Hi, the next grid-operator tender is out. Several utilities are buying together: humanoid robots that go into unmanned switch rooms to turn handles, press buttons and pull fuses. We have the arm, and I need you to design its left hand: a proper five-finger dexterous robotic hand that can make a fist, a key pinch and a fingertip pinch. Plan on 1,000 left hands a year. It works indoors and dry, 5 to 40 °C. It should press with 28 N at each fingertip and 30 N at the thumb, close in under a second, and feel both how hard it grips and where it touches. It must also survive 8 kg on a single fingertip and 15 kg on the whole hand. If someone cuts the power, it must not drop what it holds; the safety annex is strict on that.

The arm is fixed. It ends in a 50 mm flange with a 42 mm spigot, 10 mm high, with four radial M3 tapped holes at 90 degrees, 5 mm above the flange. Supply is 24 V, 4 A at most, with CAN, on a six-pin GX12 plug. From flange to fingertips I can give you 250 mm, and the palm has to stay under 100 mm wide to get between cubicle handles. Add a short bench stand with the same spigot; hand and stand together should stay under 1.1 kg.

Price is scored, and it's fixed for the whole contract, so aim for 2,500 euros to build. The buyers also want a single finger to be replaceable with hand tools. We're a normal mid-size robotics firm: assembly and electronics benches, CNC mills and lathes, a laser, printers for prototypes. Outside we have the usual suppliers for forgings and castings, stampings, plastic and rubber moulding, extrusions, springs, gears, grinding, heat treatment, coatings and circuit boards.

The designer's answer:

**What 28 N and 8 kg do to a finger**

The longest finger has its contact point 84 mm from the knuckle and 52 mm from the middle joint. If one drive moves both joints, and the middle joint turns 1.13 times as fast as the knuckle near straight, the drive feels 28 × (84 + 1.13 × 52) = 4.0 N m. With 8 kg (78 N) on the tip it is 11.1 N m. That second case is passive: nothing has to move, but nothing may break. The 15 kg on the palm gives about 147 N × 81 mm = 12 N m at the wrist joint.

**Six drives for twelve joints**

A motor in every joint means twelve motors, gearboxes and controllers, half of them inside moving fingers. The price aim rules that out. A fist and two pinches need each finger to curl, and the thumb to swing and curl: six drives. The other six joints follow by linkage.

The coupling could be a tendon or a rigid link. A tendon only pulls, so a finger loaded on pad and back needs two, and someone must re-tension them during a long contract. A steel link pushes and pulls. At 8 kg it carries 78 × 52 / 4.4 = 920 N, or 920 / ((5.2 − 2.53) × 1.9) = 181 MPa beside the hole in its eye. I take crossed links of 301 spring steel.

**Holding on when the power goes**

A ball screw is efficient but runs back under load, so each drive would need a brake. An M3 × 0.5 lead screw has a lead angle of 3.4°, against a friction angle of 6.6° at a friction of 0.1. It locks itself. The cost is efficiency, about 34%, which the motor must make up.

**Finger drives across the palm**

The arm ends at the flange, so the fingers' motors live in the palm. Four 14 mm wide actuators lie side by side. The fingers stand at 21.6 mm pitch and are fanned, which brings the ring finger's tail pin within 16.7 mm of each neighbour; 14 mm cases with 2 mm ribs between them just fit.

A 10 mm motor delivers 145 N mm at the screw: 615 N on the rod, and 3.6 N m on the shortest crank lever of 5.9 mm. That falls short of 4.0. A 12 mm motor gives 235 N mm at 2 A: about 1,000 N and 5.9 N m. The stroke is 10.4 mm at 13 mm/s, so 82° takes 0.8 s.

At 8 kg the rod carries 11.1 N m / 5.9 mm = 1,900 N. A 6 × 12 mm thrust bearing is rated 2,200 N static. One sits on each side of the screw's collar, for loads on the pad and on the back.

**A thumb with no room for a straight drive**

The thumb's bend actuator lies between pins 35 to 42 mm apart. In line, a 23 mm motor, a 19 mm rod and a 7.5 mm bearing stack already take 50 mm. So the 10 mm motor lies beside the screw, joined by two spur gears. The coupled joints follow slowly at first and faster later, so 30 N asks most at full bend: about 30 × (81 + 1.08 × 53 + 1.32 × 28.5) = 5.3 N m. The drive gives at least 6.7 at its limit.

A second folded actuator lies across the heel and swings the thumb through 67°, from 2° past straight ahead to 65° outward. Over 95° its crank's lever would fall to 3.3 mm at the ends, and 8 kg sideways on the tip would put 78 × 81 / 3.3 = 1,900 N on a thrust bearing that is rated 1,600 N. Over 67° the lever stays at 4.2 mm or more. The drive gives 2.1 N m after bush friction, or 2.1 / 0.081 = 26 N sideways at the tip, less a little for the return spring. No stock thrust bearing of 3 × 8 mm takes what 8 kg on the thumb produces, 1.1 kN from its pad and 1.5 kN from its side, so we make cones and cups of 100Cr6 with nine 2 mm balls.

**Feeling force and touch**

Motor current can't show grip force through a self-locking screw, because friction hides it. Each finger actuator therefore stands on a strain-gauged steel tail, and each thumb actuator on a gauged aluminium cap. Seventeen resistive films report where contact is: three in each finger, four in the thumb, one in the palm. A potentiometer on each rod gives position at power-up without homing.

**A skeleton that closes the force loop**

Each rod pushes between its tail pin and its knuckle, up to 12.5 mm behind the middle of the frame's web. At 1,000 N that is 12.5 N m per finger. A bare 3 mm web, 21.6 mm wide, would see 390 MPa, over twice what cast A356 bears. Ribs between the actuators are there to carry it, and they use space that was empty anyway. Under 8 kg it nearly doubles, to 24 N m; the ribs' stress is still to be worked out.

Mass decides the materials. Frame and finger segments are A356 aluminium, the fingers' inner ones the stronger A357; steel is kept for small, highly loaded parts such as knuckle brackets, links, pins and screws. Shells are PC-ABS with 1.5 mm walls, pads and skins NBR.

**How a thousand a year gets made**

Segments, frame and brackets have curved outsides and deep channels. Milling them from solid burns machine hours, and die-casting tools for this many shapes are hard to pay back. Investment casting suits the volume, with bores and seats machined afterwards. Thin aluminium eyes would split under a press fit, so their bushes and dowels are bonded with a 0.02 mm gap.

The shells are injection-moulded with draft, and the rubber is press-moulded. Links and flat plates are laser-cut, and the links' eyes reamed. Finger actuator cases start as an extrusion, because the driver board's tunnel runs along them. Pins, screws and sensors are turned; pins and screw journals are ground.

Gear motors, films and potentiometers are bought to our sizes. The fingers' thrust bearings, the radial bearings, most dowels, screws and the GX12 socket are standard.

**Leads past moving joints**

Each finger has its own driver board in its actuator, so one six-core ribbon serves it. The films of a digit share one flexible circuit with slack at every pivot. The thumb's bend actuator moves against its bracket, so its lead is a flat circuit that curls round the base pin like a clock spring: its free loop bends at 2.4 mm radius or more and never twists.

**Assembly, and changing one finger**

Actuators are built and potted first, then each finger takes in its own. The thumb's stem drops into the frame, and the swing actuator is pinned to it. Each finger goes on with two M2.5 screws, and one bar holds all four tail pins. Palm side, main board, back shell, touch board and cover follow, then the stand and its foot plate.

To change a finger, open the back down to the tail bar, unplug the palm's film, then peel the taped palm pad and take off the palm shell. It needs only hand tools, but it is a bench job.

**Check against the brief**

- Fingertips 28 N, thumb 30 N: met by calculation at the current limit, as a short squeeze that the screws then hold. The rated finger torque, at half that current and a quarter of the time, is 2.9 N m, about 20 N. Four finger motors at 2 A add up to 8 A, so they squeeze in turn.
- Closing under 1 s: calculated for free motion; fingers 0.8 s, thumb bend 0.63 s, swing 0.51 s. That takes 1,560 × 30 = 46,800 rpm from a finger's motor and 1,320 × 36 = 47,500 rpm from a thumb's, which their maker must confirm, or motors and ratios must change.
- Grip kept without power: met by the screw's angle, down to a friction of tan 3.4° × cos 30° = 0.05; to be tested with worn-in grease. If a screw creeps, its drive needs a brake.
- Fist, key and tip pinch: met in travel. The controller ends the swing at 65°; further out, the bent thumb's pads would hit the palm.
- Force and touch: fitted; resolution to be tested.
- 8 kg on one fingertip: a finger's bearings hold, at 1.9 of 2.2 kN. Sideways on the thumb, the swing's thrust bearing isn't shown to hold: 78 × 81 / 4.2 = 1,500 N comes within 6% of 1,600 N, our own rating for our own bearing. That rating must be proven, or the crank lengthened. The web that joins the crank's cheeks in the inner segment would, by estimate, just reach yield in A356 with the finger closed. A357 yields about a quarter higher, and that quarter is all the margin there is. To be tested, and the finger's weakest point. No hand is released before a finger and the thumb have been loaded with 8 kg.
- 15 kg on the hand: the two far foot screws see 12 N m / (2 × 15 mm) = 400 N each, which is light for M3. Frame and shell to be tested.
- Flange, spigot, GX12: met. 24 V and CAN are wired to the main board, but its circuit and the control program, which has to keep the 4 A limit, aren't in the model yet.
- Length 221 mm of 250; palm 87 mm of 100: met.
- Mass: about 1,035 g with stand and foot plate, of 1.1 kg, by a piece-by-piece estimate. Not shown yet: the 65 g left must cover leads, plugs, solder and the boards' components. These are to be added up, and the hand weighed; if it's over, the foot plate must get lighter.
- 5 to 40 °C: to be tested. Knuckles and thumb pocket are open, which suits dry rooms only.
- Finger replaceable with hand tools: met, slowly.
- Handles and fuses: open. The buyers must give torque and pull, and say whether parts are live; the digits' metal isn't insulated.
- 2,500 euros: not costed; suppliers' quotes must settle it before we bid. Six drives, castings and shared parts serve it; made-to-order motors and thumb bearings work against it.

Trade-offs, two of them open: the bronze rods are their own nuts and will wear, so the buyers must say how many grips they expect. The finger springs take up play with the hand upright, but not at the start of the bend with the palm down. The thumb's flexible circuit has no proven life; it and the rods must outlast those grips on test. At its widest the thumb stands 25° in front of the palm's plane; it can't lie flat beside it. On the stand's own 50 mm foot a loose hand would tip at about 7°, as its centre of mass lies some 105 mm up and 12 mm toward the palm. So the stand is screwed to a foot plate, 100 mm square and 3 mm thick. With the plate's mass these become 96 and 11 mm, and the hand tips at (50 − 11) / 96 = 0.41, or about 22°. That keeps it upright at rest; for work, four M5 screws through the plate's corners should hold it to the bench.

design.py (build123d, millimetres) builds the pieces and their assembly, and ends with product, the parts list, where each made piece names the folder of its shop programs. Its other words: bodies: what moves as one, the first standing still; joins: how the copies of a body hold; joints: a tree, each at 0 in the pose drawn; loops: pins that close a linkage; couples: gears, screws, belts and cables; springs: their two ends; cables: drawn only; order: each copy with the way it comes from, and how far; show: about six seconds of the product at work; stands: false if it is held, hung or bolted down; mounted: what a wall, door or bench holds; part_of: the larger machine; yearly: how many are made in a year; spec: the ratings, loads, sizes and flows of such a product; drives: what moves each axis; tools: tool points with their payload. Part 1 of 4:

FILE: design.py
"""Five-finger linkage hand, left, with six linear actuators and twelve joints, on its stand."""
import math
from bisect import bisect
from collections import defaultdict, namedtuple
from functools import cache
from itertools import accumulate

from build123d import *


Drilling = namedtuple("Drilling", "at along d depth kind sink", defaults=("drill", 0))  # kind: drill, ream or tap; sink: countersink
X, Y, Z, NX, NY, NZ = (1, 0, 0), (0, 1, 0), (0, 0, 1), (-1, 0, 0), (0, -1, 0), (0, 0, -1)
PITCH = {1.6: 0.35, 2: 0.4, 2.5: 0.45, 3: 0.5}  # ISO coarse threads
CLEAR = {1.6: 1.8, 2: 2.2, 2.5: 2.7, 3: 3.4}
SUNK = {2: 4.5, 2.5: 5.6, 3: 6.7}  # heads of ISO 10642
DRAFT = 1.2  # on the moulded shells
LEAD_IN = 0.3  # at the mouths of bores
FAR = 60  # reach of cutting bodies

# ---- Pins and bushes. Digits are drawn open: x toward the pad, y along the pins, z toward the tip.
PIVOT, PIN_PLAY, PIVOT_THREAD = 3, 0.03, 2
HEAD_AF, HEAD_T, RECESS_AF = 4, 0.6, 4.3
WAFER_D, WAFER_L, NUT_DRIVER = 4, 4, 6.4
KNUCKLE_PIVOT, KNUCKLE_THREAD, KNUCKLE_AF, KNUCKLE_BUSH_D, KNUCKLE_WELL = 4, 2.5, 5, 5, 5.6  # this pin takes the rod's and the link's force together
DOWEL, DOWEL_L, SHORT_DOWEL_L = 2.5, 10, 8
DOWEL_TIGHT, DOWEL_SNUG, DOWEL_SLIP, DOWEL_FREE = 2.48, 2.49, 2.52, 2.53  # pressed into steel, pressed into thick aluminium, pushed in by hand, running
BUSH_D, BUSH_L, BUSH_PROUD, SLEEVE_D, SLEEVE_L, EAR_BUSH_L = 4.5, 4, 0.15, 4, 15, 1.6  # the bushes' ends take the side load
PRESS, CLOSE_IN = 0.03, 0.02  # a pressed bush's interference, and what its bore loses by it
BOND = 0.02  # a press would split the thin cast eyes: their bushes and dowels slide in with this gap, in retaining compound

# ---- Fingers: y and z of the knuckle, fan, bend as it stands, outer segment
KNUCKLE_X, KNUCKLE_Z, FINGER_PITCH, FINGER_RANGE = 2, 162, 21.6, 82
FINGERS = {"index": (-1.5 * FINGER_PITCH, KNUCKLE_Z, 2, 30.5, "Medium"), "middle": (-0.5 * FINGER_PITCH, KNUCKLE_Z, 0, 48.5, "Long"),
           "ring": (0.5 * FINGER_PITCH, KNUCKLE_Z, -3, 55, "Medium"), "little": (1.5 * FINGER_PITCH, KNUCKLE_Z - 1, -6, 53, "Short")}
STRETCH = {"Short": -12.5, "Medium": 0, "Long": 4.7}
MIDDLE_JOINT = (2.6, 32.2)
CRANK = (-6, -5.2)  # the push rod's pin
LINK_ROOT, LINK_CRANK = (6, -3), (-3.5, -5.2)  # on the bracket, and from the middle joint
LINK_T, LINK_EYE, LINK_HALF = 1.9, 2.6, 1.9
LINK_Y, SLOT_HALF, TONGUE_EYE = 0.5, 1.15, 3.4  # the link lies off the middle, which leaves a full cheek beside the spring's hook; the cast eye round its pin
FORK_HALF, CHEEK_IN, CHEEK_OUT = 5.5, 5.8, 7.9
BOSS_R, EAR_R = 3.6, 4.8
# Lofted rows: z, back, front, half width, fullness behind and in front, widest line
INNER_ROWS = [(-15, -9.4, 14, 8.7, 3.2, 8, 0), (-6, -10.3, 14, 8.7, 3.2, 8, 0), (12, -10.3, 14, 8.7, 3.2, 8, 0), (39, -9.4, 14, 8.7, 3.2, 8, 0)]
INNER_SEAT = ((9.9, 3), (6.5, 27.5))  # under the pad
INNER_SIDE = [(-12, -10.4), (-4.5, -12, 6), (0, -12.3, 8), (7.5, -8.8, 8), (9.9, -2, 5), *INNER_SEAT, (6.5, 32.2), (0, 36.3), (-12, 28.7)]
INNER_CHANNEL = [(-8.8, -CHEEK_IN, 2.2), (FAR, -CHEEK_IN), (FAR, CHEEK_IN), (-8.8, CHEEK_IN, 2.2)]
CHANNEL_LEAN = 0.8  # the back wall follows the outside
CRANK_CHEEK, CRANK_GAP = [(-10, -8), (-3.3, -8, 2.7), (-3.3, -3.6, 2.5), (-4.6, 0, 1.5), (-10, 2.7)], 2.15
CRANK_EYE_ROOM = 3.1  # from the crank's pin to the web that joins its cheeks, and stiffens the back wall against the closed finger's rod
INNER_PAD_ROWS = [(-15, -14, 12.6, 9.1, 8, 6, 0), (0, -14, 12.8, 9.1, 8, 6, 0), (14, -14, 12.2, 9.1, 8, 6, 0), (23, -14, 10.4, 9.1, 8, 6, 0), (32, -14, 7.7, 9.1, 8, 6, 0)]
INNER_PAD_SIDE = [(-4.7, -12.6, 3), (0, -13.4, 8), (8.3, -9.7, 8), (11.2, -2.5, 5), (11.2, 2.6), (15, 3.6), (15, 28.8), (7, 28.8), (5.8, 26.6, 2), (-2.5, 26.1, 3), (-4.7, 3, 20)]
INNER_PAD_ROOM = [(-FAR, -FAR), (FAR, -FAR), (FAR, 2.6), (10, 2.6), (6.2, 30), (-FAR, 30)]
PAD_RIBS, PAD_RIB_PITCH, PAD_RIB_SLANT, PAD_RIB = 9, 2.3, 30, (8, 0.7, 0.25)
CARRIER_T, CARRIER_NOTCH, FILM_T = 1.21, (9, 1.8), 0.3  # the notch: wide, deep
CARRIERS = {"Finger": (*INNER_SEAT, 7.2), "Thumb": ((19.1, 4), (19.1, 18.3), 8.4), "Thumb middle": ((15.9, 49), (14.3, 61), 8.6)}  # seat from, to, half width
OUTER_ROWS = [(-4, -11.7, 3.6, 8.4, 3, 4, -4.2), (5, -12.4, 2.6, 8.3, 3, 4, -4.4), (13, -12.9, 1.8, 8.1, 3, 4, -5), (21, -13.2, 0, 7.8, 3, 4, -5.8), (26, -13.2, -1, 7.6, 3, 4, -6),
              (33, -12.5, 0.7, 7.5, 2.8, 3.4, -5.8), (40, -10.2, 2.4, 7.4, 2.7, 3.2, -3.9), (47, -7.9, 3.6, 7.2, 2.6, 3, -2.2), (53.7, -6.6, 3.5, 6.8, 2.6, 2.8, -1.4)]
TIP_DOME, STRETCH_FROM, STRETCH_TO = 4.5, 5, 21
OUTER_SEAM = [(-2.6, 3), (-4.5, 13, 30), (-5.6, 21), (-5.9, 27, 6), (-8, 31.5, 10), (-11.3, 35.4, 6), (-16, 37)]
OUTER_BASE = [(-16, -3.96), (-2.78, 4.4), (0, 5.2)]
TONGUE = [(-8.6, 3), (-8.6, -0.6, 2), (-5.6, -6), (-1.5, -5), (1.5, 2), (-3, 9)]
OUTER_POCKET = (-10.8, 4.6, 7, 23)  # floor, half width, from, to
TIP_LEAN, TIP_ROOT, TIP_CORE = 16, (-7.6, 25), (7, 9.4, 23.8)  # the core under the skin: thick, wide, long
DOT_D, DOT_H = 1.3, 0.35
TIP_FILMS, END_FILM = {"Finger": (15, 7.6), "Thumb": (16, 10)}, (4, 4.4)
BRACKET_SLOT_END, BRACKET_FOOT, BRACKET_SCREWS = -7, 2.8, (-18.9, -24.8)
ROD_WAY = LINK_ROOT[0] - LINK_EYE  # behind the link's eye the bracket's slot is as wide on both sides, for the closed finger's rod and the films' tail
KEY_FROM, KEY_TO, KEY_H, KEY_HALF, KEY_PLAY = -30.6, -28.2, 2.8, 3.4, 0.04  # the foot's key fits a closed slot, and hands the rod's push and pull to the frame
KEY_TAPER, KEY_STOCK = -25.5, 0.3  # the foot narrows from here to the key, between the actuator's screws; the key's flanks are milled
BRACKET_NECK = [(-2.4, -1), (-2.2, -13, 3), (-1, -16, 3), (-1, KEY_TO - 1), (0.4, KEY_FROM), (BRACKET_FOOT, KEY_FROM), (BRACKET_FOOT, -7, 2), (6, -5)]
CRANK_PIN_END, CRANK_HEAD, CRANK_KEY = 5.4, (3, 2.5), (1.52, 1.3)  # the crank's pin has a threaded head with a hexagon socket: it screws out, and the actuator comes off
SPRING_ANCHOR, ANCHOR_END, SPRING_Y, HOOK_FACE, HOOK_ROOM = (-5.6, 3), 6.5, -3.4, -3.1, 2.6  # the return spring lies beside the link, and hooks on its pin
# Extension springs keep every pin, the nut and the bearing on the side that a grasp loads, a finger's with 2 to 6.3 N and the thumb's with 11 to 19:
# wire, outside, coils, free length inside the hooks. A finger's is close-wound, with a plain loop on the anchor and a long hook on the link's pin:
# the coils begin 4.8 from the link's pin, past the cast eye and, with the finger closed, past the middle joint's boss
SPRINGS = {"Finger spring": (0.55, 4.6, 27, 25), "Thumb spring": (0.9, 7, 11, 19.2)}
LONG_HOOK, INITIAL_TENSION = 6, 1.1  # of a finger's spring: inside length, N. The thumb's is wound without initial tension

# ---- Actuators
SCREW_D, JOURNAL_D, SCREW_LEAD, SCREW_SQUARE, SCREW_COLLAR, COLLAR_T = 3, 3.004, 0.5, 2.1, 4.6, 1  # the journals are ground to k5
SQUARE_HOLE, SQUARE_SOCKET = SCREW_SQUARE + 0.03, SCREW_SQUARE + 0.08  # in a gear; in a gearbox, where it floats
RUN_OUT = {"Finger": 1.3, "Thumb": 0.8, "Swing": 0.8}
NUT_MOUTH, NUT_RELIEF = 3.2, {"Finger": RUN_OUT["Finger"] + SCREW_LEAD, "Thumb": 1, "Swing": 1}  # across, deep: the nut's thread is still clear of the run-out when the rod meets its stop
FRICTION = 0.1  # of the greased thread and bushes
MOTORS = {"Finger": (235, 1560), "Thumb": (145, 1320)}  # at the screw: N mm at the current limit, rpm
BEARING_D, RADIAL_W, THRUST_W = 8, 3, 3.5  # an MR83ZZ, and the thumb's thrust bearing
# No stock thrust bearing of that size bears what 8 kg on the thumb give: 1.1 kN from its pad, 1.5 from its side. This one is a cone and a cup, filled with balls that bear at 60 degrees; static rating 1.6 kN
BALL, BALLS, BALL_CIRCLE, BALL_LEAN = 2, 9, 5.9, 30
RACE_R, RACE_RIM = 1.04, 0.45  # the track's radius and height
RACE_T = THRUST_W / 2 - RACE_R + (RACE_R - BALL / 2) * math.cos(math.radians(BALL_LEAN))
MAIN_BORE, MAIN_D, MAIN_W, WASHER_T, MAIN_COLLAR = 6, 12, 4.5, 1, 8.4  # an F6-12M on each side of the collar, static rating 2.2 kN: 8 kg on a straight finger's pad or back gives 1.9
BEARING_STACK, SEAT_D, END_PLAY = RADIAL_W + COLLAR_T + THRUST_W, BEARING_D - 0.01, 0.05
RACES = {"shaft": (SCREW_D + 0.03, BEARING_D - 0.2), "housing": (SCREW_D + 0.2, SEAT_D - BOND)}  # its washers: bore, outside
ROD_D, ROD_EYE, ROD_FLATS, ROD_COLLAR, ROD_COLLAR_T, ROD_BORE = 5, 4, 4.2, 6.3, 3.5, 6.6
WIPER_AT, WIPER_GROOVE, WIPER_SLOT, WIPER_W = 2, 1.1, 1.6, 1.4  # the potentiometer's wiper is bonded into the collar's groove
TRACK, TRACK_X = (14, 5, 0.8), -4.3  # its track covers the slot: length, width, thickness; its seat
ACTUATOR_TAIL = (-8, -93.5)  # from the knuckle
CASE_W, CASE_BACK, CASE_FROM, CASE_TO, CASE_CORNER = 14, -11.5, 7.5, 60.9, 1
TUNNEL, TUNNEL_FROM = (-10.6, -7.1, 5.8), 23  # for the driver board: from x, to x, half width. Behind that it is open, over the solder pads
CASE_SCREWS, CASE_WIRE_Z = [(x, y) for x in (-5.3, 5.3) for y in (-5.3, 5.3)], 13.9
CASE_PIN, CASE_PINS = 2, [(x, 10.6) for x in (-3.2, 3.2)]  # hand the rod's pull to the force sensor, off centre, where the case's wall is thick
GROOVES, GROOVE_FROM, GROOVE_PITCH, GROOVE_CUTTER, GROOVE_DEPTH = 6, 26, 2, 1.587, 0.25
MOTOR_D, MOTOR_L, MOTOR_TO, HUB_D, HUB_L = 12, 33.6, 48.1, 5, 4
WALL_T, WALL_HOLE = 1.6, 6.5  # the wall between motor and bearings takes the rod's push
COLLAR_Z = MOTOR_TO + WALL_T + MAIN_W
NOSE_FROM = COLLAR_Z + COLLAR_T + MAIN_W + END_PLAY  # its spigot centres it in the case's bore, and backs the pull's bearing
NOSE_FLANGE, NOSE_STEPS, NOSE_TRAVEL = 1.8, [(10, 76.1), (7.4, 80.3)], 75.7  # diameter, up to; the collar's stop, which comes before the rod reaches the knuckle bracket
FINGER_ROD_L, FINGER_JOURNAL, FINGER_THREAD, FINGER_ROD_TAP, FINGER_TRACK_Z = 26.8, 6.8, 21.5, 22, 68.7
SENSOR_FROM, SENSOR_SPIGOT, SENSOR_BORE, SENSOR_SKIN, SENSOR_STEM = 5.5, 13, 9, 1.2, 5.5
DRIVER, DRIVER_FROM, DRIVER_PADS = (11, 48, 0.8), 15.6, (2, 5.2, 46.4)  # board: width, length, thickness; pads of motor and gauges, lead, potentiometer
LEAD_HOLE, LEAD_SLEEVE, LEAD_X = 2.5, (1.9, 2), -9.2  # the sleeve's bore and length
RELIEF_FROM, RELIEF_L = 10, 2.5  # behind the relief the tunnel is cut away, and the lead turns there
GEAR_M, GEAR_TEETH, GEAR_W, GEAR_Z, GEAR_BACKLASH = 0.4, 24, 2.5, 4.85, 0.04
FOLD = GEAR_M * GEAR_TEETH  # from the screw to the motor in the folded actuators
FOLD_HALF, CAP_FROM, FOLD_FROM, FOLD_FLOOR, FOLD_TO, FOLD_TRAVEL, GEAR_ROOM = 6, 1.6, 3.6, 7.6, 30.6, 27, 10.7
CAP_TO, CAP_SPIGOT = 4.6, GEAR_ROOM - 0.02  # the swing's cap has a spigot in the gear's room, which is cut in one holding with the case's bearing seat
FOLD_SCREWS, PROBE_AT, PROBE = [(-4.7, 4.7), (4.8, -4.5)], (4.2, 3.9), (2.5, 4.2)
SMALL_MOTOR_D, SMALL_MOTOR_L, CAP_LUG, CAP_EYE = 10, 23, 2.5, {"Bend": 0, "Swing": -9.6}
TERMINAL, POTTING = (10.6, 0.8), (10, 0.7)  # a board on the motor's end joins its tags and the sensors' leads to the ribbon; silicone is poured over it: across, thick
TERMINAL_PADS = {"lead": (0, 0), "motor": (2.6, -2), "gauges": (2.4, 1.6), "potentiometer": (-2.6, -0.6), "thermistor": (-2.6, 2.6)}
THUMB_ROD_L, THUMB_THREAD, THUMB_ROD_TAP, SWING_LONGER = 19.3, 14, 14.5, 5
FOLD_TRACK_Z, FOLD_WIPER = 22.7, (16, 26.4)  # the track's middle; the slot under it
FOLD_RELIEF = (15, 0.5)  # beside the track, where the case swings toward the thumb's pad carrier: from z, deep
THRUST_PAD, PAD_POCKET = (3.9, 1.6), 3.97
CAP_BACK = {"Bend": CAP_FROM, "Swing": 0}
BEAM, BEAM_GAP, BEAM_T, BEAM_HALF = (5.5, 11.5), 2, 4.5, 2.8  # the swing's tail eye stands on a beam that a slit parts from its cap: root from, to
ROSETTE_D = SENSOR_BORE - 0.2  # its rim grids lie from r 3.6 to 4.3, where the diaphragm's strain has the other sign than in the middle
GAUGE, GAUGE_AT = (3, 5), {"Bend": (4.4, 1, CAP_FROM), "Swing": (3.7, 0, -BEAM_GAP - BEAM_T)}

# ---- Thumb: drawn from its base pin, like a finger
SWING_AXIS, SWING_OPEN, SWING_RANGE = (20, -24), 65, 67  # the controller's limits: between them the rod's lever is 4.2 or more, which 8 kg on the tip's side needs
THUMB_REACH, THUMB_Z, THUMB_RISE, THUMB_RANGE = 11, 77.5, 30, 34
KEY_SWING, OPEN_BEND = SWING_OPEN, 12  # the key pinch is made from the open thumb, which can bend fully there; it waits at this bend while the fingers close
THUMB_MIDDLE, THUMB_END = (6.6, 38.1), (9.6, 63.5)
THUMB_ROD_PIN, THUMB_TAIL_PIN, THUMB_LINK_PIN, THUMB_GUIDE_PIN = (10.3, -6.5), (13.9, 35.2), (0, 41.3), (-5.1, 17.9)
THUMB_LINK_ROOT, THUMB_LINK_KNEES, THUMB_END_CRANK = (3.7, -2.6), [(4.9, 2.5), (-1.2, 35)], (2.4, 61.6)
THUMB_CORE, THUMB_IN, THUMB_GRIP, THUMB_LINK_T, THUMB_LINK_Y, THUMB_DOWEL_L = 6, 7.7, 10.85, 1.21, 6.2, 15  # half widths
THUMB_ROWS = [(-9, -7.2, 23, 11.5, 3.6, 8, 0), (1, -9.3, 23, 11.5, 3.6, 8, 0), (17, -9.9, 23, 11.5, 3.6, 8, 0), (38, -9.2, 23, 11.5, 3.4, 8, 1), (51, -7, 23, 11.5, 3.2, 8, 3), (70, -3.5, 23, 11.3, 3, 8, 6)]
THUMB_FIRST_SIDE = [(-12, 10), (-8.6, -0.2, 9), (-5.6, -4.5, 7), (3.4, -4.9, 2), (8, 3.3, 4), (19.1, 3.3), (19.1, 20), (17.5, 24), (17.9, 33), (19, 38.9, 3), (11.4, 38.9, 2.5), (9.6, 34.4), (5.5, 33.8, 3), (1.4, 32.9, 5), (-4.9, 35.6, 6), (-12, 40.3)]
STRAP_T, STRAP_EYE, STRAP_SCREWS = 1.52, 3.3, [(9.9, z) for z in (12, 19, 26)]  # the linkage pulls the middle pin outward with up to 1.1 kN: it hangs in two steel straps inside the cheeks
STRAP = [(7.6, 9, 1.5), (12.2, 9, 1.5), (12.2, 28, 6), (THUMB_MIDDLE[0] + STRAP_EYE, 34, 6), *((THUMB_MIDDLE[0] + way * STRAP_EYE, THUMB_MIDDLE[1] + STRAP_EYE, STRAP_EYE) for way in (1, -1)), (THUMB_MIDDLE[0] - STRAP_EYE, 35.5, 4), (5.6, 30, 10), (6.6, 20, 10)]
THUMB_FIRST_CHANNEL = [(-7.3, -THUMB_IN, 2), (FAR, -THUMB_IN), (FAR, THUMB_IN), (-7.3, THUMB_IN, 2)]
THUMB_PAD_ROWS = [(-7, -14, 21.9, 11.8, 8, 5.6, 2), (4, -14, 21.9, 11.8, 8, 5.6, 2), (16, -14, 21.8, 11.8, 8, 5.6, 2), (29, -14, 21.4, 11.8, 8, 5.6, 2), (37, -14, 21, 11.8, 8, 5.6, 2)]
THUMB_PAD_SIDE = [(4.2, -5), (9.8, 1.5, 5), (25, 2.2), (25, 34.4), (19.3, 34.2), (16.3, 31.8, 4), (8.3, 31.6, 10), (1.6, 30.9, 4), (-2.4, 27, 4), (-2, 20, 30), (-0.2, 8.4, 30)]
THUMB_UNDER_PAD = [(-20, -10.3), (13, -10.3, 10), (20.1, -8.6, 2.5), (20.1, 8.6, 2.5), (13, 10.3, 10), (-20, 10.3)]
THUMB_SECOND_SIDE = [(-12, 40.8), (-4.7, 36, 6), (1.4, 33.3, 5), (THUMB_MIDDLE[0] + BOSS_R, 35.2, BOSS_R), (THUMB_MIDDLE[0] + BOSS_R, 41.5, 3), (12.4, 44.6, 2), (16.3, 46.9), (14.1, 62.4), (13.1, 67.6, 3), (5.6, 67.5, 8), (-0.8, 66.4, 8), (-8, 63.2)]
THUMB_SECOND_CHANNEL = [(-7.1, -THUMB_IN, 3.5), (FAR, -THUMB_IN), (FAR, THUMB_IN), (-7.1, THUMB_IN, 3.5)]
THUMB_SECOND_LEAN, THUMB_SECOND_RELIEF = 9, [(-5.2, 30), (FAR, 30), (FAR, 44), (1, 44, 3), (-5.2, 41)]
SECOND_PAD_ROWS = [(42, -6, 19, 11.7, 8, 5, 5), (52, -6, 18.7, 11.7, 8, 5, 5), (59, -6, 17.7, 11.6, 8, 5, 5), (67, -6, 16, 11.5, 8, 5, 5)]
SECOND_PAD_SIDE = [(21, 47), (12.2, 44.2), (5.2, 44.2, 2.5), (6.2, 49.3, 4), (12.9, 61.5, 3), (14.5, 64), (21, 64)]
SECOND_UNDER_PAD = [(-20, -10.2), (11, -10.2, 10), (17.3, -8.6, 1), (17.3, 8.6, 1), (11, 10.2, 10), (-20, 10.2)]
THUMB_TIP_ROWS = [(62, -5, 14.8, 11.2, 3, 3.6, 5), (70, -3.5, 15.6, 10.9, 3, 3.4, 6), (78, -1.8, 16.8, 10.2, 2.9, 3.2, 7.5), (83, -0.4, 17.7, 9.8, 2.8, 3.2, 8.6), (88, 1.9, 18.7, 9.4, 2.8, 3.2, 10.3), (94, 3.3, 19, 9, 2.8, 3.2, 11.2), (99.6, 4.1, 18.4, 8.5, 2.8, 3, 11.4)]
THUMB_TIP_DOME = 5
THUMB_TIP_BASE = [(-8, 63.7), (-0.8, 66.9, 8), (5.6, 68, 8), (11, 68.2)]
THUMB_TIP_SEAM = [(10.4, 68.2), (8.5, 70.2, 6), (3, 77.2, 15), (-0.4, 82.4), (-8, 86)]
THUMB_TONGUE, THUMB_TIP_POCKET = [(1.5, 70), (-0.3, 62), (3, 59.5), (9, 61), (12.8, 65), (11, 71)], (0.5, 4, 67, 78)
THUMB_TIP_LEAN, THUMB_TIP_ROOT, THUMB_TIP_CORE = 10, (6.6, 69), (10, 12, 27.2)
SWING_BRACKET_SIDE = [(-4, 71), (5.2, 71), (9, 73.7), (11, 77.5), (9.2, 80.6, 2), (4.3, 83), (4.3, 86.7, 3.7), (-4, 86.7, 3.7)]
SWING_EYES = (3.4, 2.6)  # round the base pin and the links' pin
SWING_CRANK, SWING_Z, SWING_SLOT = (-4.3, -2.7), 75.9, (1.2, 5.4)  # slot: front wall, height
SWING_EYE_ROOM = 3.1  # from the crank's pin to the cast wall beside the rod's eye
SWING_LUG, SWING_LUG_TOP = [(-3, -6), (-7.2, -6, 2.8), (-7.2, 0.3, 2.5), (-3, 3)], 80.4
SWING_FORK = [(-8, 79.8), (3, 79.8), (8, 84), (8, FAR + 40), (-8, FAR + 40)]
KEEPER, KEEPER_SCREW = [(-4, 72), (4.2, 72), (4.2, 87.2, 4), (-4, 87.2, 4)], (0.4, 78.5)
ROD_PIN_HEAD, ROD_PIN_L = (5.2, 0.6, 3, 0.9), 13
STEM_D, STEM_FROM, STEM_TO, CLIP_GROOVE, CLIP_T = 6, 54.4, 71, 5, 0.7
SWING_BUSH = (7.5, 3.5, 9.6, 0.8)  # outside, length, flange, flange thickness. They are bonded, and their middles lie 10 apart
SWING_BOSS_R, SWING_TUBE_R = 7, 5.3  # the arm and the thick boss lie close under the swing's rod; a tube hangs from them for the lower bush
SWING_BOSS_FROM, SWING_ARM_FROM, SWING_BOSS_TO = 57.5, 64.6, STEM_TO - SWING_BUSH[3]
SWING_ARM_ROOT, SWING_GUSSET = (-33.5, -14.5), (12.8, 60.5, 56, -30, -18)  # the arm at the web: from y, to y. Under it: front, down to z there and at the web, from y, to y
# The torsion spring round the tube turns the thumb open, 46 to 94 N mm, 1030 MPa at most: wire, coil radius, pitch, wound angle, preload
COIL_WIRE, COIL_R, COIL_PITCH, COIL_ANGLE, COIL_PRELOAD = 1, 6.1, 1.06, 2210, 128
COIL_START, COIL_TO, COIL_KNEE, COIL_LEGS = 150, SWING_ARM_FROM - 0.7, 1.2, (2, 7.8)  # one leg stands in the arm, the other lies in the stem's slot
STEM_SLOT = (1.2, 1.2, (COIL_START + COIL_ANGLE + math.degrees(math.atan(COIL_KNEE / COIL_R))) % 360)  # across the stem's end: wide, deep, direction
HOOK_SLOT = (5.6, 64.8, 0.7)  # in the end segment, for its spring: up to x, up to z, half width
SWING_TAIL = (15.5, 29)
# The bend actuator's lead is a flexible circuit, 3.2 wide and 7.8 at the terminal board's pads: ten tracks in one layer of 18 um rolled copper, the motor's 0.7 wide a pole.
# It leaves the board toward the thumb's back and lies flat round the base pin's eye, like a clock spring: a free loop 12.5 long, which bends at R 2.4 or more, and never twists.
# From there its outline follows the bracket, to which it is taped: across the sloped underside, over the edge and up the side. There the ribbon, 5 wide, is soldered to it
FLEX_LOOP = [(15.2, 38.1), (17.2, 36.4), (17.8, 34.3), (16.7, 32.4)]  # x and z of the actuator, with the thumb straight; as it bends, the loop draws in toward the eye
FLEX_TAPE, FLEX_ACROSS, FLEX_UP = 0.25, 1.9, 2.6  # its middle: off the bracket's faces, along the slope, and x on the side
GRIP_MOUTH, GRIP_T, GRIP_FROM = 4.4, 1, -2.6  # silicone grips it on the slope, where the loop begins: up to, thick, from y
SPLICE, SPLICE_Z, SPLICE_H, SPLICE_T = (-2.4, 4.3), 84, 6, 1.2  # and covers the splice, where the ribbon's loop ends: from x, to x; middle, high, thick

# ---- Wrist and stand
WRIST_D, STAND_H, RING_TOP, RADIAL_Z, EDGE = 50, 32, 40.5, 5, 0.4
RING_DECK, RING_DECK_T, RING_STEP_D = 46, 3, 47.6  # under the shells
SPIGOT_D, SPIGOT_H, STAND_BORE = 42, 10, 33.6
FOOT_SCREWS, FOOT_DOWELS = [(x, y) for x in (-8.5, 2) for y in (-8, 8)], [(-2, -13.5), (-2, 13.5)]
FOOT_PLATE = (100, 3, 10)  # under the stand, keeps a loose hand upright: across, thick, corners' radius
PLATE_SCREWS, BENCH_SCREWS, BENCH_CLEAR = [(x, y) for x in (-15, 15) for y in (-15, 15)], [(x, y) for x in (-40, 40) for y in (-40, 40)], 5.5  # M5 into the bench

# ---- Palm frame. None of it but the tops of its ribs is in view
WEB_BACK, WEB_FRONT, BEAM_BACK, POCKET_WEB, RIB_T = 5, 8, 3.5, 6.1, 2
FRAME_OUTLINE = [(-17, RING_DECK), (17, RING_DECK), (29, 57, 3), (36, 70, 8), (36.5, 76), (37, 145.1), (25, 146.4), (22, 146.7), (-37, 146.7), (-36.5, 76), (-36, 68, 4), (-29.8, 57, 2)]
FRAME_WINDOWS = [(-1.5, 8, 78, 106), (18.5, 27, 86, 106), (-34, -26, 112, 122), (-15, -5, 112, 122), (3, 13, 112, 122), (23, 32, 112, 122)]
RAIL, RAIL_FROM = [(2.8, 36), (WEB_FRONT, 36), (WEB_FRONT, 36.9), (WEB_FRONT - 0.8, 39.6, 1.5), (2.8, 39.6)], 110  # the web's edges, inside the shell's corners
# Each actuator lies between two ribs, which carry its rod's moment from the knuckle to the ledge. The outer two:
EDGE_RIB_BACK, EDGE_RIBS = -5, [[(-36.4, 68), (-38.7, 133.2), (-37.6, 134.5), (-37.9, 146.7), (-40.1, 146.7), (-40.1, 128), (-38.6, 74), (-37.2, 68)], [(29.7, 66), (38.1, 145.1), (40.1, 145.1), (31.7, 66)]]
FRAME_POCKET = (-7.5, 71.6, 109.5)  # up to y, from z, to z
FOOT, FOOT_GROOVE, FOOT_STOCK = (-13, 17, 53), (-5.2, 5.2, 48, 56), 0.6  # back, half width, top; the socket's cups and wires stay 1.5 clear of the groove, however it is turned
SPINE_HALF = 4  # carries the palm's bending from the ledge into the foot
SWING_WAY = (-26.4, 52.4)  # the swing actuator's lead is laid round the frame's edge
THUMB_WAY, WAY_COLLAR = (-26.5, -22.7, 81.6, 94), 1.2  # passes the plug of the thumb's lead, in a collar of the pocket's liner
BEAM_FROM, RIB_FROM, RIB_TO = 125, 72, 149
LEDGE_BACK, LEDGE, LEDGE_BLOCK, NOTCH, PIN_SLOT = -7.25, (-32, 28, 60.5), (7.6, -1, 5), (2.2, -3.6), (5.8, 1.27)
BAR_T, BAR_SCREWS, STANDOFF = 1.52, [(-20, 65.5), (15, 65.5)], (10, 6, 5)
BOARD_X = LEDGE_BACK - BAR_T - STANDOFF[0]
POST_D, MAIN_POST_Z, TOUCH_POST_Z, BRIDGE_POST_Z = 4.3, 113, 123.5, 139.8
HEEL_SCREWS, PALM_SCREWS, LINER_SCREWS, WRIST_SCREWS = [(-9, 57), (16, 57)], [(12.5, 95), (31.5, 88)], [(-31, 101), (-15, 97)], [(-14, 50.2), (14, 50.2)]
TAIL_LUGS = (2.2, 4.8, 2.5)  # round the swing actuator's tail: from, to (each side of it), radius

# ---- Shells. Rows as for the fingers; the halves part on the knuckles' plane
WALL, SEAM, GAP = 1.5, KNUCKLE_X, 0.1
PALM_ROWS = [(z, back, front, half, nb, nf, SEAM) for z, back, front, half, nb, nf in [
    (39.5, -26.5, 26.5, 26.5, 2, 2), (46, -26.6, 26.5, 28.2, 2.1, 2.1), (53, -27, 26.4, 32.3, 2.3, 2.4), (61, -27.9, 26.3, 36.6, 2.7, 2.9), (67, -29.6, 26.2, 39, 3.4, 3.3), (74, -32, 26, 40.8, 4.3, 3.8),
    (82, -33.2, 25.6, 41.5, 4.7, 4.2), (92, -34.2, 23.8, 41.5, 5, 4.6), (99, -34.6, 20, 41.5, 5, 5.2), (107, -35, 13.4, 41.5, 5, 7), (114, -35.2, 10, 41.7, 5, 10), (138, -35.4, 10, 42, 5, 10), (163, -35.4, 10, 42, 5, 10)]]
PALM_FACE, COVER_SEAM = 10, -14.5
COVER_EDGE = [(COVER_SEAM, 143), (COVER_SEAM, 82, 25), (-18, 71, 12), (-25, 66, 10), (-40, 63)]
COVER_FACET = (41, 44.9, 90, 0.6)  # a flat along each corner of the back: its bearing from -x, its distance from the axis at a height, and its lean
COVER_TOP = [(-40, 158.5), (-33.5, 156, 10), (-25, 147.8, 14), (-19, 144.3, 10)]
SIDE_TOP = [(COVER_SEAM, 143), (-8, 145.6, 20), (-1, 148, 12), (SEAM + 3, 148.7)]
LITTLE_SIDE_TOP = [(-10, 145.2), (SEAM + 3, 146.6)]  # lower, under the fanned little finger
BRIDGE, BRIDGE_T = (137.4, 142.9), 1.5
COVER_SCREWS, COVER_BOSS_X, BOSS_D, TAPPING_PILOT, HEAD_ROOM = [(y * s, z) for y, z in ((29.5, 72.4), (30, 140.1)) for s in (-1, 1)], -22.5, 5, 1.7, 4.6
SOCKET_Z, SOCKET_FACE, SOCKET_PANEL, SOCKET_HOLE, SOCKET_RECESS = 53.6, -25.4, 3, 12.2, 20.8  # GX12 panel socket, with room for a standard 14 mm socket wrench
COMB_RAMP, COMB_RIB, COMB_RIB_T = [(COVER_SEAM, 143.2), (-21, 143.6, 12), (-38, 149.5)], [(COVER_SEAM, 146.2), (-21, 147.4, 14), (-30, 154, 3), (-38, 154.6)], 3.4
HEEL_SEAM, PAD_SEAM, PAD_T = 72.4, 104, 1.3
PALM_TOP = [(-50, 146), (-24.5, 146.8, 3), (-21.6, 149, 1), (-18.7, 147, 3), (-3, 147, 3), (0, 149, 1), (3, 147, 3), (18.4, 146.8, 3), (21.2, 149, 1), (24.5, 146.6, 3), (50, 145)]
POCKET_Y, POCKET_Z, POCKET_FLOOR, POCKET_WALL_FROM = -10, 105.8, 7.6, 84
PAD_HEEL, PAD_MARGIN = (35, 73.5, 9), 1.6
THUMB_RELIEF = (10.2, -19, 30, -4, 6)  # the palm stays flat over the pocket, where the open thumb bends: x, up to y, rising to x at y, radius
PALM_DOTS, PALM_DOT, PALM_FILM = (18, 10, 3.9, 2.8, 126.6), (1.8, 0.5), (56, 21, 127.4)  # columns, rows, their pitches, middle
FILM_WAY = (5, 12, 117.6, 118.8)
PALM_FIELD, FIELD_X = [(-35, 110, 2), (35, 110, 2), (35, 141.4, 2), (-35, 141.4, 2)], PALM_FACE + PAD_T + 0.35
FLAP_FROM, FLAP_CORNER = SEAM + 0.6, 2.5  # the pad's flap on the thumb's side
CHEEK, CHEEK_R = (-24, 19.2, 51.4, 66.3, 29.2), 6.5  # round the swing bearing: y, width, from z, to z, front
HEEL_NOTCH = (17.4, 69, 7)  # x, z, radius
HEEL_PIP = (3, 2.4, 0.3)  # lies under the stem's end, and shuts the swing spring's leg in its slot: wide, reach behind the swing's axis, gap

# ---- Boards, by y and z
MAIN_BOARD = [(-24, 62.3, 2), (-11.5, 62.3, 1), (-11.5, 71, 2), (11.5, 71, 2), (11.5, 62.3, 1), (24, 62.3, 2), (24, 80, 1), (34, 80, 2), (34, 116.5, 2), (-34, 116.5, 2), (-34, 80, 2), (-24, 80, 1)]
TOUCH_BOARD = [(-34, 118, 1.5), (34, 118, 1.5), (34, 136.4, 1.5), (-34, 136.4, 1.5)]
BOARD_T, FINGER_SLOT_Z, THUMB_SLOT = 1.6, 75.2, (-20.2, 93.4)
BOARD_SLOTS = [(-14, FINGER_SLOT_Z, 9, 4), (13, FINGER_SLOT_Z, 9, 4), (*THUMB_SLOT, 4, 12.6)]  # they pass the leads' JST SH plugs, 7 and 11 x 2.8
SUPPLY_PLUG, LINK_PLUGS = (0, 78), ((8, 115), (26, 119.5))
SUPPLY_PITCH, SUPPLY_PLUG_L = 3, 8  # Micro-Fit 3.0; what its plug stands out
SUPPLY_WIRES = [("bus", 4), ("bus", 0), ("minus", 1), ("plus", 2)]  # and the socket's cup that each ends on; minus and plus are bridged to a second cup
DRIVE_PLUGS = {"index": (-27.5, 81), "middle": (-14.5, 81), "ring": (14, 81), "little": (27.5, 81), "bend": (-26.8, 101), "swing": (-12.8, 101)}
FILM_PLUGS = {"index": (-25.2, 135.5), "middle": (-4.5, 135.5), "ring": (13.5, 135.5), "little": (24.5, 135.5), "thumb": (-29, 119), "palm": (-4, 119)}

# ---- GX12 panel socket, at the back of the wrist
SOCKET_RING = 5  # pins on the circle
SOCKET_MID = 1  # pins in the middle, 0 or 1
SOCKET_PC = 5.4  # pins' circle
SOCKET_PIND = 0.9  # pin diameter
SOCKET_THREAD = 12  # thread, pitch 1 mm
SOCKET_FRONT = 9.5  # from the panel's back to the front end
SOCKET_FLANGE = 15  # flange diameter
SOCKET_FT = 2  # flange thickness
SOCKET_REAR = 12  # diameter behind the flange
SOCKET_BACK = 6.5  # from the panel's back to the insert's end
SOCKET_CUP = 3.5  # length of the solder cups
SOCKET_L = 19.5  # length overall
SOCKET_INSIDE = 9.6  # bore for the plug
SOCKET_NUT = 14  # nut across flats
SOCKET_NUTT = 2  # nut thickness
SOCKET_NUT_AT = 2

LEADS = {"plus": (1.4, "red plastic"), "minus": (1.4, "black plastic"), "bus": (0.9, "yellow plastic"), "ribbon": (0.5, "black plastic"), "wire": (0.4, "red plastic"), "flex": (0.15, "#b9742a plastic")}  # flat ones by their thickness
BOUGHT_SCREWS = {"Wafer screw": ("wafer", 2, WAFER_L), "Knuckle screw": ("ISO7045", KNUCKLE_THREAD, WAFER_L), "Long cap screw": ("ISO4762", 1.6, 8), "Cap screw": ("ISO4762", 1.6, 5), "Keeper screw": ("ISO7045", 1.6, 4),
                 "Bracket screw": ("ISO10642", 2.5, 6), "Foot screw": ("ISO4762", 3, 8), "Liner screw": ("ISO10642", 2, 4), "Strap screw": ("ISO10642", 2, 4), "Shell screw": ("ISO10642", 2, 6), "Cover screw": ("TAPPING", 2.2, 8), "Heel screw": ("TAPPING", 2.2, 9.5),
                 "Standoff screw": ("ISO7045", 2.5, 6), "Board screw": ("ISO7045", 2, 5), "Back screw": ("ISO7045", 2, 6), "Wrist screw": ("ISO10642", 3, 8)}


# ======== Drawing aids
def outline(corners):
    """A face through corners (u, v), or (u, v, radius) where they are rounded."""
    points = [Vector(c[0], c[1]) for c in corners]
    if sum(a.cross(b).Z for a, b in zip(points, points[1:] + points[:1])) < 0:
        return outline(corners[::-1])
    edges, ends = [], []
    for k, corner in enumerate(corners):
        p, before, after = points[k], points[k - 1], points[(k + 1) % len(points)]
        a, b = (before - p).normalized(), (after - p).normalized()
        half = math.acos(max(-1, min(1, a.dot(b)))) / 2
        if len(corner) < 3 or half > 1.56:
            ends.append((p, None, p))
            continue
        room = min((other - p).length * (0.5 if len(c) > 2 else 1) for other, c in ((before, corners[k - 1]), (after, corners[(k + 1) % len(points)])))
        leg = min(corner[2] / math.tan(half), room)
        radius = leg * math.tan(half)
        ends.append((p + a * leg, p + (a + b).normalized() * (radius / math.sin(half) - radius), p + b * leg))
    for (start, crown, end), following in zip(ends, ends[1:] + ends[:1]):
        if crown is not None:
            edges.append(Edge.make_three_point_arc(start, crown, end))
        if (following[0] - end).length > 1e-6:
            edges.append(Edge.make_line(end, following[0]))
    return Face(Wire(edges))


def box(u0, u1, v0, v1, radius=0):
    return [(u, v, radius) if radius else (u, v) for u, v in ((u0, v0), (u1, v0), (u1, v1), (u0, v1))]


def side(corners, y=0):
    """An outline in x and z; it extrudes toward -y."""
    return Plane.XZ.offset(-y) * outline(corners)


def front(corners, x=0):
    """An outline in y and z; it extrudes toward +x."""
    return Plane.YZ.offset(x) * outline(corners)


def plan(corners, z=0):
    return Plane.XY.offset(z) * outline(corners)


def disc(at, along, d):
    return Face(Wire.make_circle(d / 2, Plane(at, z_dir=along)))


def hexagon(at, along, flats):
    return Plane(at, z_dir=along) * outline([(flats / math.sqrt(3) * math.sin(k * math.pi / 3), flats / math.sqrt(3) * math.cos(k * math.pi / 3)) for k in range(6)])


def on_pin(point, y=0):
    return (point[0], y, point[1])


def plus(a, b):
    return (a[0] + b[0], a[1] + b[1])


def turned(point, angle):
    """A point in x and z, turned as a joint bends."""
    s, c = math.sin(math.radians(angle)), math.cos(math.radians(angle))
    return (point[0] * c + point[1] * s, point[1] * c - point[0] * s)


def heading(a, b):
    return math.degrees(math.atan2(b[0] - a[0], b[1] - a[1]))


def drill(holes):
    """Cuts drilled, reamed and tapped holes, with the drill's point and the countersink."""
    cutters = []
    for h in holes:
        r, core = h.d / 2, (h.d - PITCH[h.d] if h.kind == "tap" else h.d - 0.2 * (h.kind == "ream")) / 2
        mouth = [(h.sink / 2, -1), (h.sink / 2, 0), (r, h.sink / 2 - r)] if h.sink else [(r, -1)]
        point = [(core, h.depth), (core, drilled_depth(h) - 0.6 * core)] if core < r else []
        cutters.append(Solid.revolve(Plane(h.at, z_dir=h.along) * side([(0, -1), *mouth, (r, h.depth), *point, (0, drilled_depth(h))]), 360, Axis(h.at, h.along)))
    add(cutters, mode=Mode.SUBTRACT)


def drilled_depth(h):
    """To the drill's tip."""
    if h.kind == "tap":
        return h.depth + 1.6 * PITCH[h.d] + 0.3 * (h.d - PITCH[h.d])
    return h.depth + 0.3 * h.d + 0.55 * (h.kind == "ream")


def threads(holes):
    return [{"male": False, "d": h.d, "pitch": PITCH[h.d], "from": list(h.at), "to": list(Vector(h.at) + Vector(h.along) * h.depth)} for h in holes if h.kind == "tap"]


def reamed(at, along, d, depth):
    return Drilling(at, along, d, depth, "ream", round(d + 2 * LEAD_IN, 2))


def far_mouth(at, along, d):
    """The lead-in at a bore's other end."""
    return Drilling(at, along, d - 0.2, 0.5, "drill", d + 2 * LEAD_IN)


def pivot_holes(points, half, d=PIVOT):
    return [reamed(on_pin(p, half), NY, d, 2 * half + 0.3) for p in points]


def head_recesses(points, grip):
    extrude(Sketch([hexagon(on_pin(point, way * grip), (0, way, 0), RECESS_AF) for point in points for way in (1, -1)]), 3, mode=Mode.SUBTRACT)


def dots(rows, places, d=DOT_D, height=DOT_H):
    """Grip dots on the pad side of a sculpted body, at (y, z)."""
    fine, cones = even(rows, 300), []
    for y, z in places:
        _, _, face, half, _, power, mid = min(fine, key=lambda row: abs(row[0] - z))
        x = mid + (face - mid) * (1 - abs(y / half) ** power) ** (1 / power)
        cones.append(Solid.make_cone(d / 2 + 0.3, d / 4, height + 0.45, Plane((x - 0.45, y, z), x_dir=Y, z_dir=X)))
    return cones


def grid(columns, rows, across, along, middle):
    return [((i - (columns - 1) / 2) * across, middle + (k - (rows - 1) / 2) * along) for i in range(columns) for k in range(rows)]

def section(z, back, face, half, n_back, n_face, mid, lean, only):
    """A full oval across z; both halves lean in from the widest line by the draft."""
    edges, spans = [], 16
    for high, power in ((face - mid, n_face), (back - mid, n_back)):
        slip = lean * abs(high)
        turns = [k * math.pi / 600 for k in range(601)]
        rise = [math.sin(t) ** (2 / power) if 0 < k < 600 else 0 for k, t in enumerate(turns)]
        fine = [Vector(mid + high * r, (half - slip * r) * math.copysign(abs(math.cos(t)) ** (2 / power), math.cos(t)) * (k != 300), z) for k, (t, r) in enumerate(zip(turns, rise))]
        run = [0, *accumulate(math.hypot((b.X - a.X) * math.sqrt(half / abs(high)), b.Y - a.Y) for a, b in zip(fine, fine[1:]))]
        spots = [(bisect(run, s := run[-1] * k / spans) - 1, s) for k in range(1, spans)]
        points = [fine[0], *(fine[i] + (fine[i + 1] - fine[i]) * ((s - run[i]) / (run[i + 1] - run[i])) for i, s in spots), fine[-1]]
        ways = [Vector(way * high, -slip, 0).normalized() * (points[1] - points[0]).length for way in (1, -1)]
        edges.append(Edge.make_spline(points, ways, parameters=list(range(spans + 1)), scale=False))
    return Wire([edges[only < 0], Edge.make_line((mid, -half, z), (mid, half, z))] if only else edges)


def even(rows, count):
    """Rows at even steps, on curves that pass through the given ones and never overshoot them."""
    steps = [math.hypot(b[0] - a[0], max(abs(v - u) for u, v in zip(a[1:4], b[1:4]))) for a, b in zip(rows, rows[1:])]
    rates = [[(v - u) / h for u, v in zip(a, b)] for a, b, h in zip(rows, rows[1:], steps)]
    slopes = [rates[0], *([2 * p * q / (p + q) if p * q > 0 else 0 for p, q in zip(a, b)] for a, b in zip(rates, rates[1:])), rates[-1]]
    out = []
    for i in range(count):
        s, k = i * sum(steps) / (count - 1), 0
        while k < len(steps) - 1 and s > steps[k]:
            s, k = s - steps[k], k + 1
        t, h = s / steps[k], steps[k]
        out.append([(1 + 2 * t) * (1 - t) ** 2 * a + t * (1 - t) ** 2 * h * p + t * t * (3 - 2 * t) * b + t * t * (t - 1) * h * q for a, b, p, q in zip(rows[k], rows[k + 1], slopes[k], slopes[k + 1])])
    return out


def sculpted(rows, dome=0, wall=0, only=0, draft=0, count=8):
    """A smooth solid through rows, closed by a dome. With wall: the room inside. only: 1 or -1 gives the front or the back half."""
    if dome:
        z, back, face, half, n_back, n_face, mid = rows[-1]
        rows = rows[:-1] + [(z - dome * (1 - math.sqrt(1 - f * f)), mid + (back - mid) * f, mid + (face - mid) * f, half * f, n_back, n_face, mid) for f in (1, 0.97, 0.9, 0.8, 0.65, 0.5, 0.3, 0.12)]
    rows = even(rows, count)
    if wall:
        near = [(rows[max(k - 1, 0)], rows[min(k + 1, count - 1)]) for k in range(count)]
        rows = [[r[0], *(r[i] + way * wall * math.hypot(1, (b[i] - a[i]) / (b[0] - a[0])) for i, way in ((1, 1), (2, -1), (3, -1))), *r[4:]] for r, (a, b) in zip(rows, near)]
    return Solid.make_loft([section(*r, math.tan(math.radians(draft)), only) for r in rows])


def core_plane(root, lean):
    return Plane(on_pin(root), x_dir=on_pin(turned((1, 0), lean)), z_dir=on_pin(turned((0, 1), lean)))


def core_outline(size, film=0):
    thick, wide, _ = size
    return [(-thick / 2, -wide / 2, thick / 2.4), (thick / 2 + film, -wide / 2, 0.8), (thick / 2 + film, wide / 2, 0.8), (-thick / 2, wide / 2, thick / 2.4)]


# ======== Pins, bushes and links
# Pivot pins: half the grip, the bore, the thread in the end, the head's flats
PINS = {"Finger pin": (CHEEK_OUT, PIVOT, PIVOT_THREAD, HEAD_AF), "Thumb pin": (THUMB_GRIP, PIVOT, PIVOT_THREAD, HEAD_AF), "Knuckle pin": (CHEEK_OUT, KNUCKLE_PIVOT, KNUCKLE_THREAD, KNUCKLE_AF)}


def pin_holes(name):
    grip, _, thread, _ = PINS[name]
    return [Drilling((0, 0, 0.05 - 2 * grip), Z, thread, WAFER_L + 0.8, "tap")]


@cache
def make_pivot_pin(name):
    """Hexagon head on one side, a screw in the other end."""
    grip, bore, _, flats = PINS[name]
    r, end = (bore - PIN_PLAY) / 2, 0.05 - 2 * grip
    with BuildPart() as pin:
        revolve(side([(0, 0), (r, 0), (r, end + 0.2), (r - 0.2, end), (0, end)]), Axis.Z)
        extrude(hexagon((0, 0, 0), Z, flats), HEAD_T)
        drill(pin_holes(name))
    return pin.part


def crank_pin_profile():
    (d, length), r = CRANK_HEAD, DOWEL / 2
    return [(r - 0.25, -DOWEL_L), (r, 0.4 - DOWEL_L), (r, 0), (d / 2, d / 2 - r), (d / 2, length)]


CRANK_PIN_HOLE = Drilling((0, 0, CRANK_HEAD[1]), NZ, round(CRANK_KEY[0], 1), CRANK_KEY[1] + 0.3)


@cache
def make_crank_pin():
    with BuildPart() as pin:
        revolve(side([(0, -DOWEL_L), *crank_pin_profile(), (0, CRANK_HEAD[1])]), Axis.Z)
        drill([CRANK_PIN_HOLE])
        extrude(hexagon(CRANK_PIN_HOLE.at, NZ, CRANK_KEY[0]), CRANK_KEY[1], mode=Mode.SUBTRACT)
    return pin.part


def bush_profile(d, length, bore=PIVOT, pressed=False):
    r, inside = ((d + PRESS) / 2, (bore + CLOSE_IN) / 2) if pressed else ((d - BOND) / 2, bore / 2)
    return [(inside, 0), (r - 0.15, 0), (r, 0.3), (r, length), (inside, length)]


@cache
def make_bush(d, length, bore=PIVOT, pressed=False):
    with BuildPart() as bush:
        revolve(side(bush_profile(d, length, bore, pressed)), Axis.Z)
    return bush.part


def swing_bush_profile():
    d, length, flange, flange_t = SWING_BUSH
    return [*bush_profile(d, length, STEM_D)[:4], (flange / 2, length), (flange / 2, length + flange_t), (STEM_D / 2, length + flange_t)]


@cache
def make_swing_bush():
    with BuildPart() as bush:
        revolve(side(swing_bush_profile()), Axis.Z)
    return bush.part


# Links: the points that they run through, thickness, and each end's hole and eye radius
LINKS = {"Finger link": ([LINK_ROOT, plus(MIDDLE_JOINT, LINK_CRANK)], LINK_T, [(DOWEL_FREE, LINK_EYE)] * 2),
         "Thumb first link": ([THUMB_LINK_ROOT, *THUMB_LINK_KNEES, THUMB_LINK_PIN], THUMB_LINK_T, [(DOWEL_FREE, 2.3), (PIVOT, 2.7)]),
         "Thumb second link": ([THUMB_TAIL_PIN, THUMB_END_CRANK], THUMB_LINK_T, [(PIVOT, 2.5), (DOWEL_FREE, 2.4)])}


def link_holes(name):
    points, thick, eyes = LINKS[name]
    return [Drilling((*p, thick), NZ, d, thick + 0.6, "ream") for p, (d, _) in zip((points[0], points[-1]), eyes)]


@cache
def make_link(name, bare=False):
    points, thick, eyes = LINKS[name]
    with BuildPart() as link:
        with BuildSketch():
            for a, b in zip(points, points[1:]):
                with Locations(Location((Vector(a) + Vector(b)) / 2, 90 - heading(a, b))):
                    SlotCenterToCenter(math.dist(a, b), 2 * LINK_HALF)
            for point, (_, radius) in zip((points[0], points[-1]), eyes):
                with Locations(point):
                    Circle(radius)
        extrude(amount=thick)
        if not bare:
            drill(link_holes(name))
    return link.part


@cache
def make_spring(name, length):
    """At its fitted length, hooks included: the four fingers have one and the same spring."""
    wire, outside, _, _ = SPRINGS[name]
    with BuildPart() as spring:
        revolve(side(box(outside / 2 - wire, outside / 2, 0, length)), Axis.Z)
    return spring.part


def carrier_size(name):
    a, b, half = CARRIERS[name]
    return round(math.dist(a, b) - 0.4, 1), 2 * half


def carrier_plane(name, lift=0):
    """On the cheeks' edges: x along the digit, z toward the pad."""
    a, b, _ = CARRIERS[name]
    lean = heading(a, b)
    return Plane(on_pin(((a[0] + b[0]) / 2, (a[1] + b[1]) / 2)), x_dir=on_pin(turned((0, 1), lean)), z_dir=on_pin(turned((1, 0), lean))).offset(lift)


@cache
def make_carrier(name):
    """Closes a segment's channel and backs its tactile film, whose tails are laid into the open notch."""
    (length, width), (wide, deep) = carrier_size(name), CARRIER_NOTCH
    with BuildPart() as carrier:
        with BuildSketch():
            RectangleRounded(length, width, 1)
            with Locations((-length / 2, 0)):
                RectangleRounded(2 * deep, wide, 0.8, mode=Mode.SUBTRACT)
        extrude(amount=CARRIER_T)
    return carrier.part


def carrier_room(name):
    length, width = carrier_size(name)
    extrude(carrier_plane(name, -3) * outline(box(-length / 2, length / 2, -width / 2, width / 2)), 3 + CARRIER_T, mode=Mode.SUBTRACT)
    extrude(carrier_plane(name) * outline(box(1 - length / 2, length / 2 - 1, 2.2 - width / 2, width / 2 - 2.2)), CARRIER_T + FILM_T, mode=Mode.SUBTRACT)


# ======== Fingers
def bush_holes(d):
    return [*pivot_holes([(0, 0)], FORK_HALF, d), far_mouth((0, -FORK_HALF, 0), Y, d)]


BRACKET_HOLES = [*bush_holes(KNUCKLE_BUSH_D), *pivot_holes([LINK_ROOT], FORK_HALF, DOWEL_TIGHT), *(Drilling((BRACKET_FOOT, 0, z), NX, 2.5, BRACKET_FOOT + 2, "tap") for z in BRACKET_SCREWS)]


def bracket_slot():
    near, far = LINK_Y - SLOT_HALF, LINK_Y + SLOT_HALF
    return plan([(-10, -far), (ROD_WAY, -far, 0.8), (ROD_WAY, near), (12, near), (12, far), (-10, far)], BRACKET_SLOT_END)


def bracket_taper():
    half = [(KEY_HALF, KEY_FROM), (KEY_HALF, KEY_TO), (FORK_HALF, KEY_TAPER), (FORK_HALF, FAR)]
    return [*half, *((-y, z) for y, z in half[::-1])]


@cache
def make_knuckle_bracket(bare=False):
    stock = KEY_STOCK * bare
    with BuildPart() as bracket:
        with BuildSketch(Plane.XZ):
            add(outline(BRACKET_NECK))
            Circle(BOSS_R)
            with Locations(Location(Vector(LINK_ROOT) / 2, 90 - heading((0, 0), LINK_ROOT))):
                SlotCenterToCenter(math.hypot(*LINK_ROOT), 2 * LINK_EYE + 0.4)
        extrude(amount=FORK_HALF, both=True)
        extrude(front(bracket_taper(), -FAR / 2), FAR, mode=Mode.INTERSECT)
        extrude(front(box(-KEY_HALF, KEY_HALF, KEY_FROM - stock, KEY_TO), BRACKET_NECK[4][0]), BRACKET_FOOT + KEY_H - BRACKET_NECK[4][0])
        extrude(front(box(-KEY_HALF, KEY_HALF, KEY_TO - 1, KEY_TO + stock), BRACKET_FOOT), KEY_H)
        extrude(bracket_slot(), FAR, mode=Mode.SUBTRACT)
        if not bare:
            drill(BRACKET_HOLES)
    return bracket.part


INNER_HOLES = [*pivot_holes([(0, 0)], CHEEK_OUT, KNUCKLE_PIVOT), *pivot_holes([MIDDLE_JOINT], CHEEK_OUT), Drilling(on_pin(CRANK, 8.4), NY, CRANK_HEAD[0], 8.4 - CRANK_PIN_END + 0.75, "tap"),
               Drilling(on_pin(CRANK, 8.4), NY, DOWEL_SLIP, 8.4 - CRANK_PIN_END + DOWEL_L + 0.2, "ream"), Drilling(on_pin(SPRING_ANCHOR, 8.5), NY, CASE_PIN + 0.05, 8.5 + ANCHOR_END)]


@cache
def inner_channel():
    """Open toward the pad; the crank's two cheeks stand in it, joined by a web beyond the rod's eye."""
    x, z = plus(CRANK, (-CRANK_EYE_ROOM, CRANK_EYE_ROOM))
    with BuildPart() as channel:
        extrude(Rot(0, CHANNEL_LEAN, 0) * plan(INNER_CHANNEL, -20), FAR + 20)
        for way in (1, -1):
            extrude(side(CRANK_CHEEK, way * CRANK_GAP), CHEEK_IN, dir=(0, way, 0), mode=Mode.SUBTRACT)
        with BuildSketch(Plane.XZ):
            add(outline(CRANK_CHEEK))
            add(outline([(x, -FAR), (FAR, -FAR), (FAR, z), (x, z, CRANK_EYE_ROOM)]), mode=Mode.SUBTRACT)
        extrude(amount=CRANK_GAP, both=True, mode=Mode.SUBTRACT)
    return channel.part


@cache
def make_inner_segment(bare=False):
    channel = inner_channel()
    with BuildPart() as segment:
        extrude(side(INNER_SIDE), FAR, both=True)
        extrude(disc(on_pin(MIDDLE_JOINT), Y, 2 * EAR_R), FAR, both=True)
        add(sculpted(INNER_ROWS), mode=Mode.INTERSECT)
        add(channel, mode=Mode.SUBTRACT)
        for way in (1, -1):
            extrude(side(INNER_PAD_SIDE, way * CHEEK_OUT), 3, dir=(0, way, 0), mode=Mode.SUBTRACT)
        head_recesses([MIDDLE_JOINT], CHEEK_OUT)
        if not bare:
            drill(INNER_HOLES)
    return segment.part


@cache
def make_inner_pad():
    length, width, height = PAD_RIB
    ribs = [Pos(3.6, 0, 4.4 + k * PAD_RIB_PITCH) * Rot(0, -PAD_RIB_SLANT, 0) * side(box(0.12 * k - length / 2, length / 2 - 0.2 * k, -width / 2, width / 2)) for k in range(PAD_RIBS)]
    with BuildPart() as pad:
        add(sculpted(INNER_PAD_ROWS, count=10))
        extrude(side(INNER_PAD_SIDE), FAR, both=True, mode=Mode.INTERSECT)
        extrude(Sketch(ribs), INNER_PAD_ROWS[0][3] + height, both=True)
        extrude(side(INNER_PAD_ROOM), CHEEK_OUT, both=True, mode=Mode.SUBTRACT)
        carrier_room("Finger")
        for along, d in ((NY, KNUCKLE_WELL), (Y, NUT_DRIVER)):
            extrude(disc((0, 0, 0), along, d), FAR, mode=Mode.SUBTRACT)
        add(dots(INNER_PAD_ROWS, grid(4, 9, 2.8, 2.4, 16.5)))
    return pad.part


def stretched(z, size):
    return z + STRETCH[size] * min(max((z - STRETCH_FROM) / (STRETCH_TO - STRETCH_FROM), 0), 1)


def outer_rows(size):
    return [(stretched(z, size), *rest) for z, *rest in OUTER_ROWS]


@cache
def outer_body(size):
    return sculpted(outer_rows(size), TIP_DOME, count=30)


def outer_seam(size):
    return [(x, stretched(z, size), *r) for x, z, *r in OUTER_SEAM]


def tip_plane(size):
    return core_plane((TIP_ROOT[0], stretched(TIP_ROOT[1], size)), TIP_LEAN)


def outer_hollows(size):
    """The link's slot and the pocket that the film's tail runs in; both open toward the pad."""
    floor, half, start, end = OUTER_POCKET
    return [extrude(side(box(-9, FAR, -12, start + 2), LINK_Y), SLOT_HALF, both=True), extrude(front(box(-half, half, start, stretched(end, size), 2), floor), FAR)]


OUTER_HOLES = [*bush_holes(BUSH_D), *pivot_holes([LINK_CRANK], FORK_HALF, DOWEL_SLIP)]
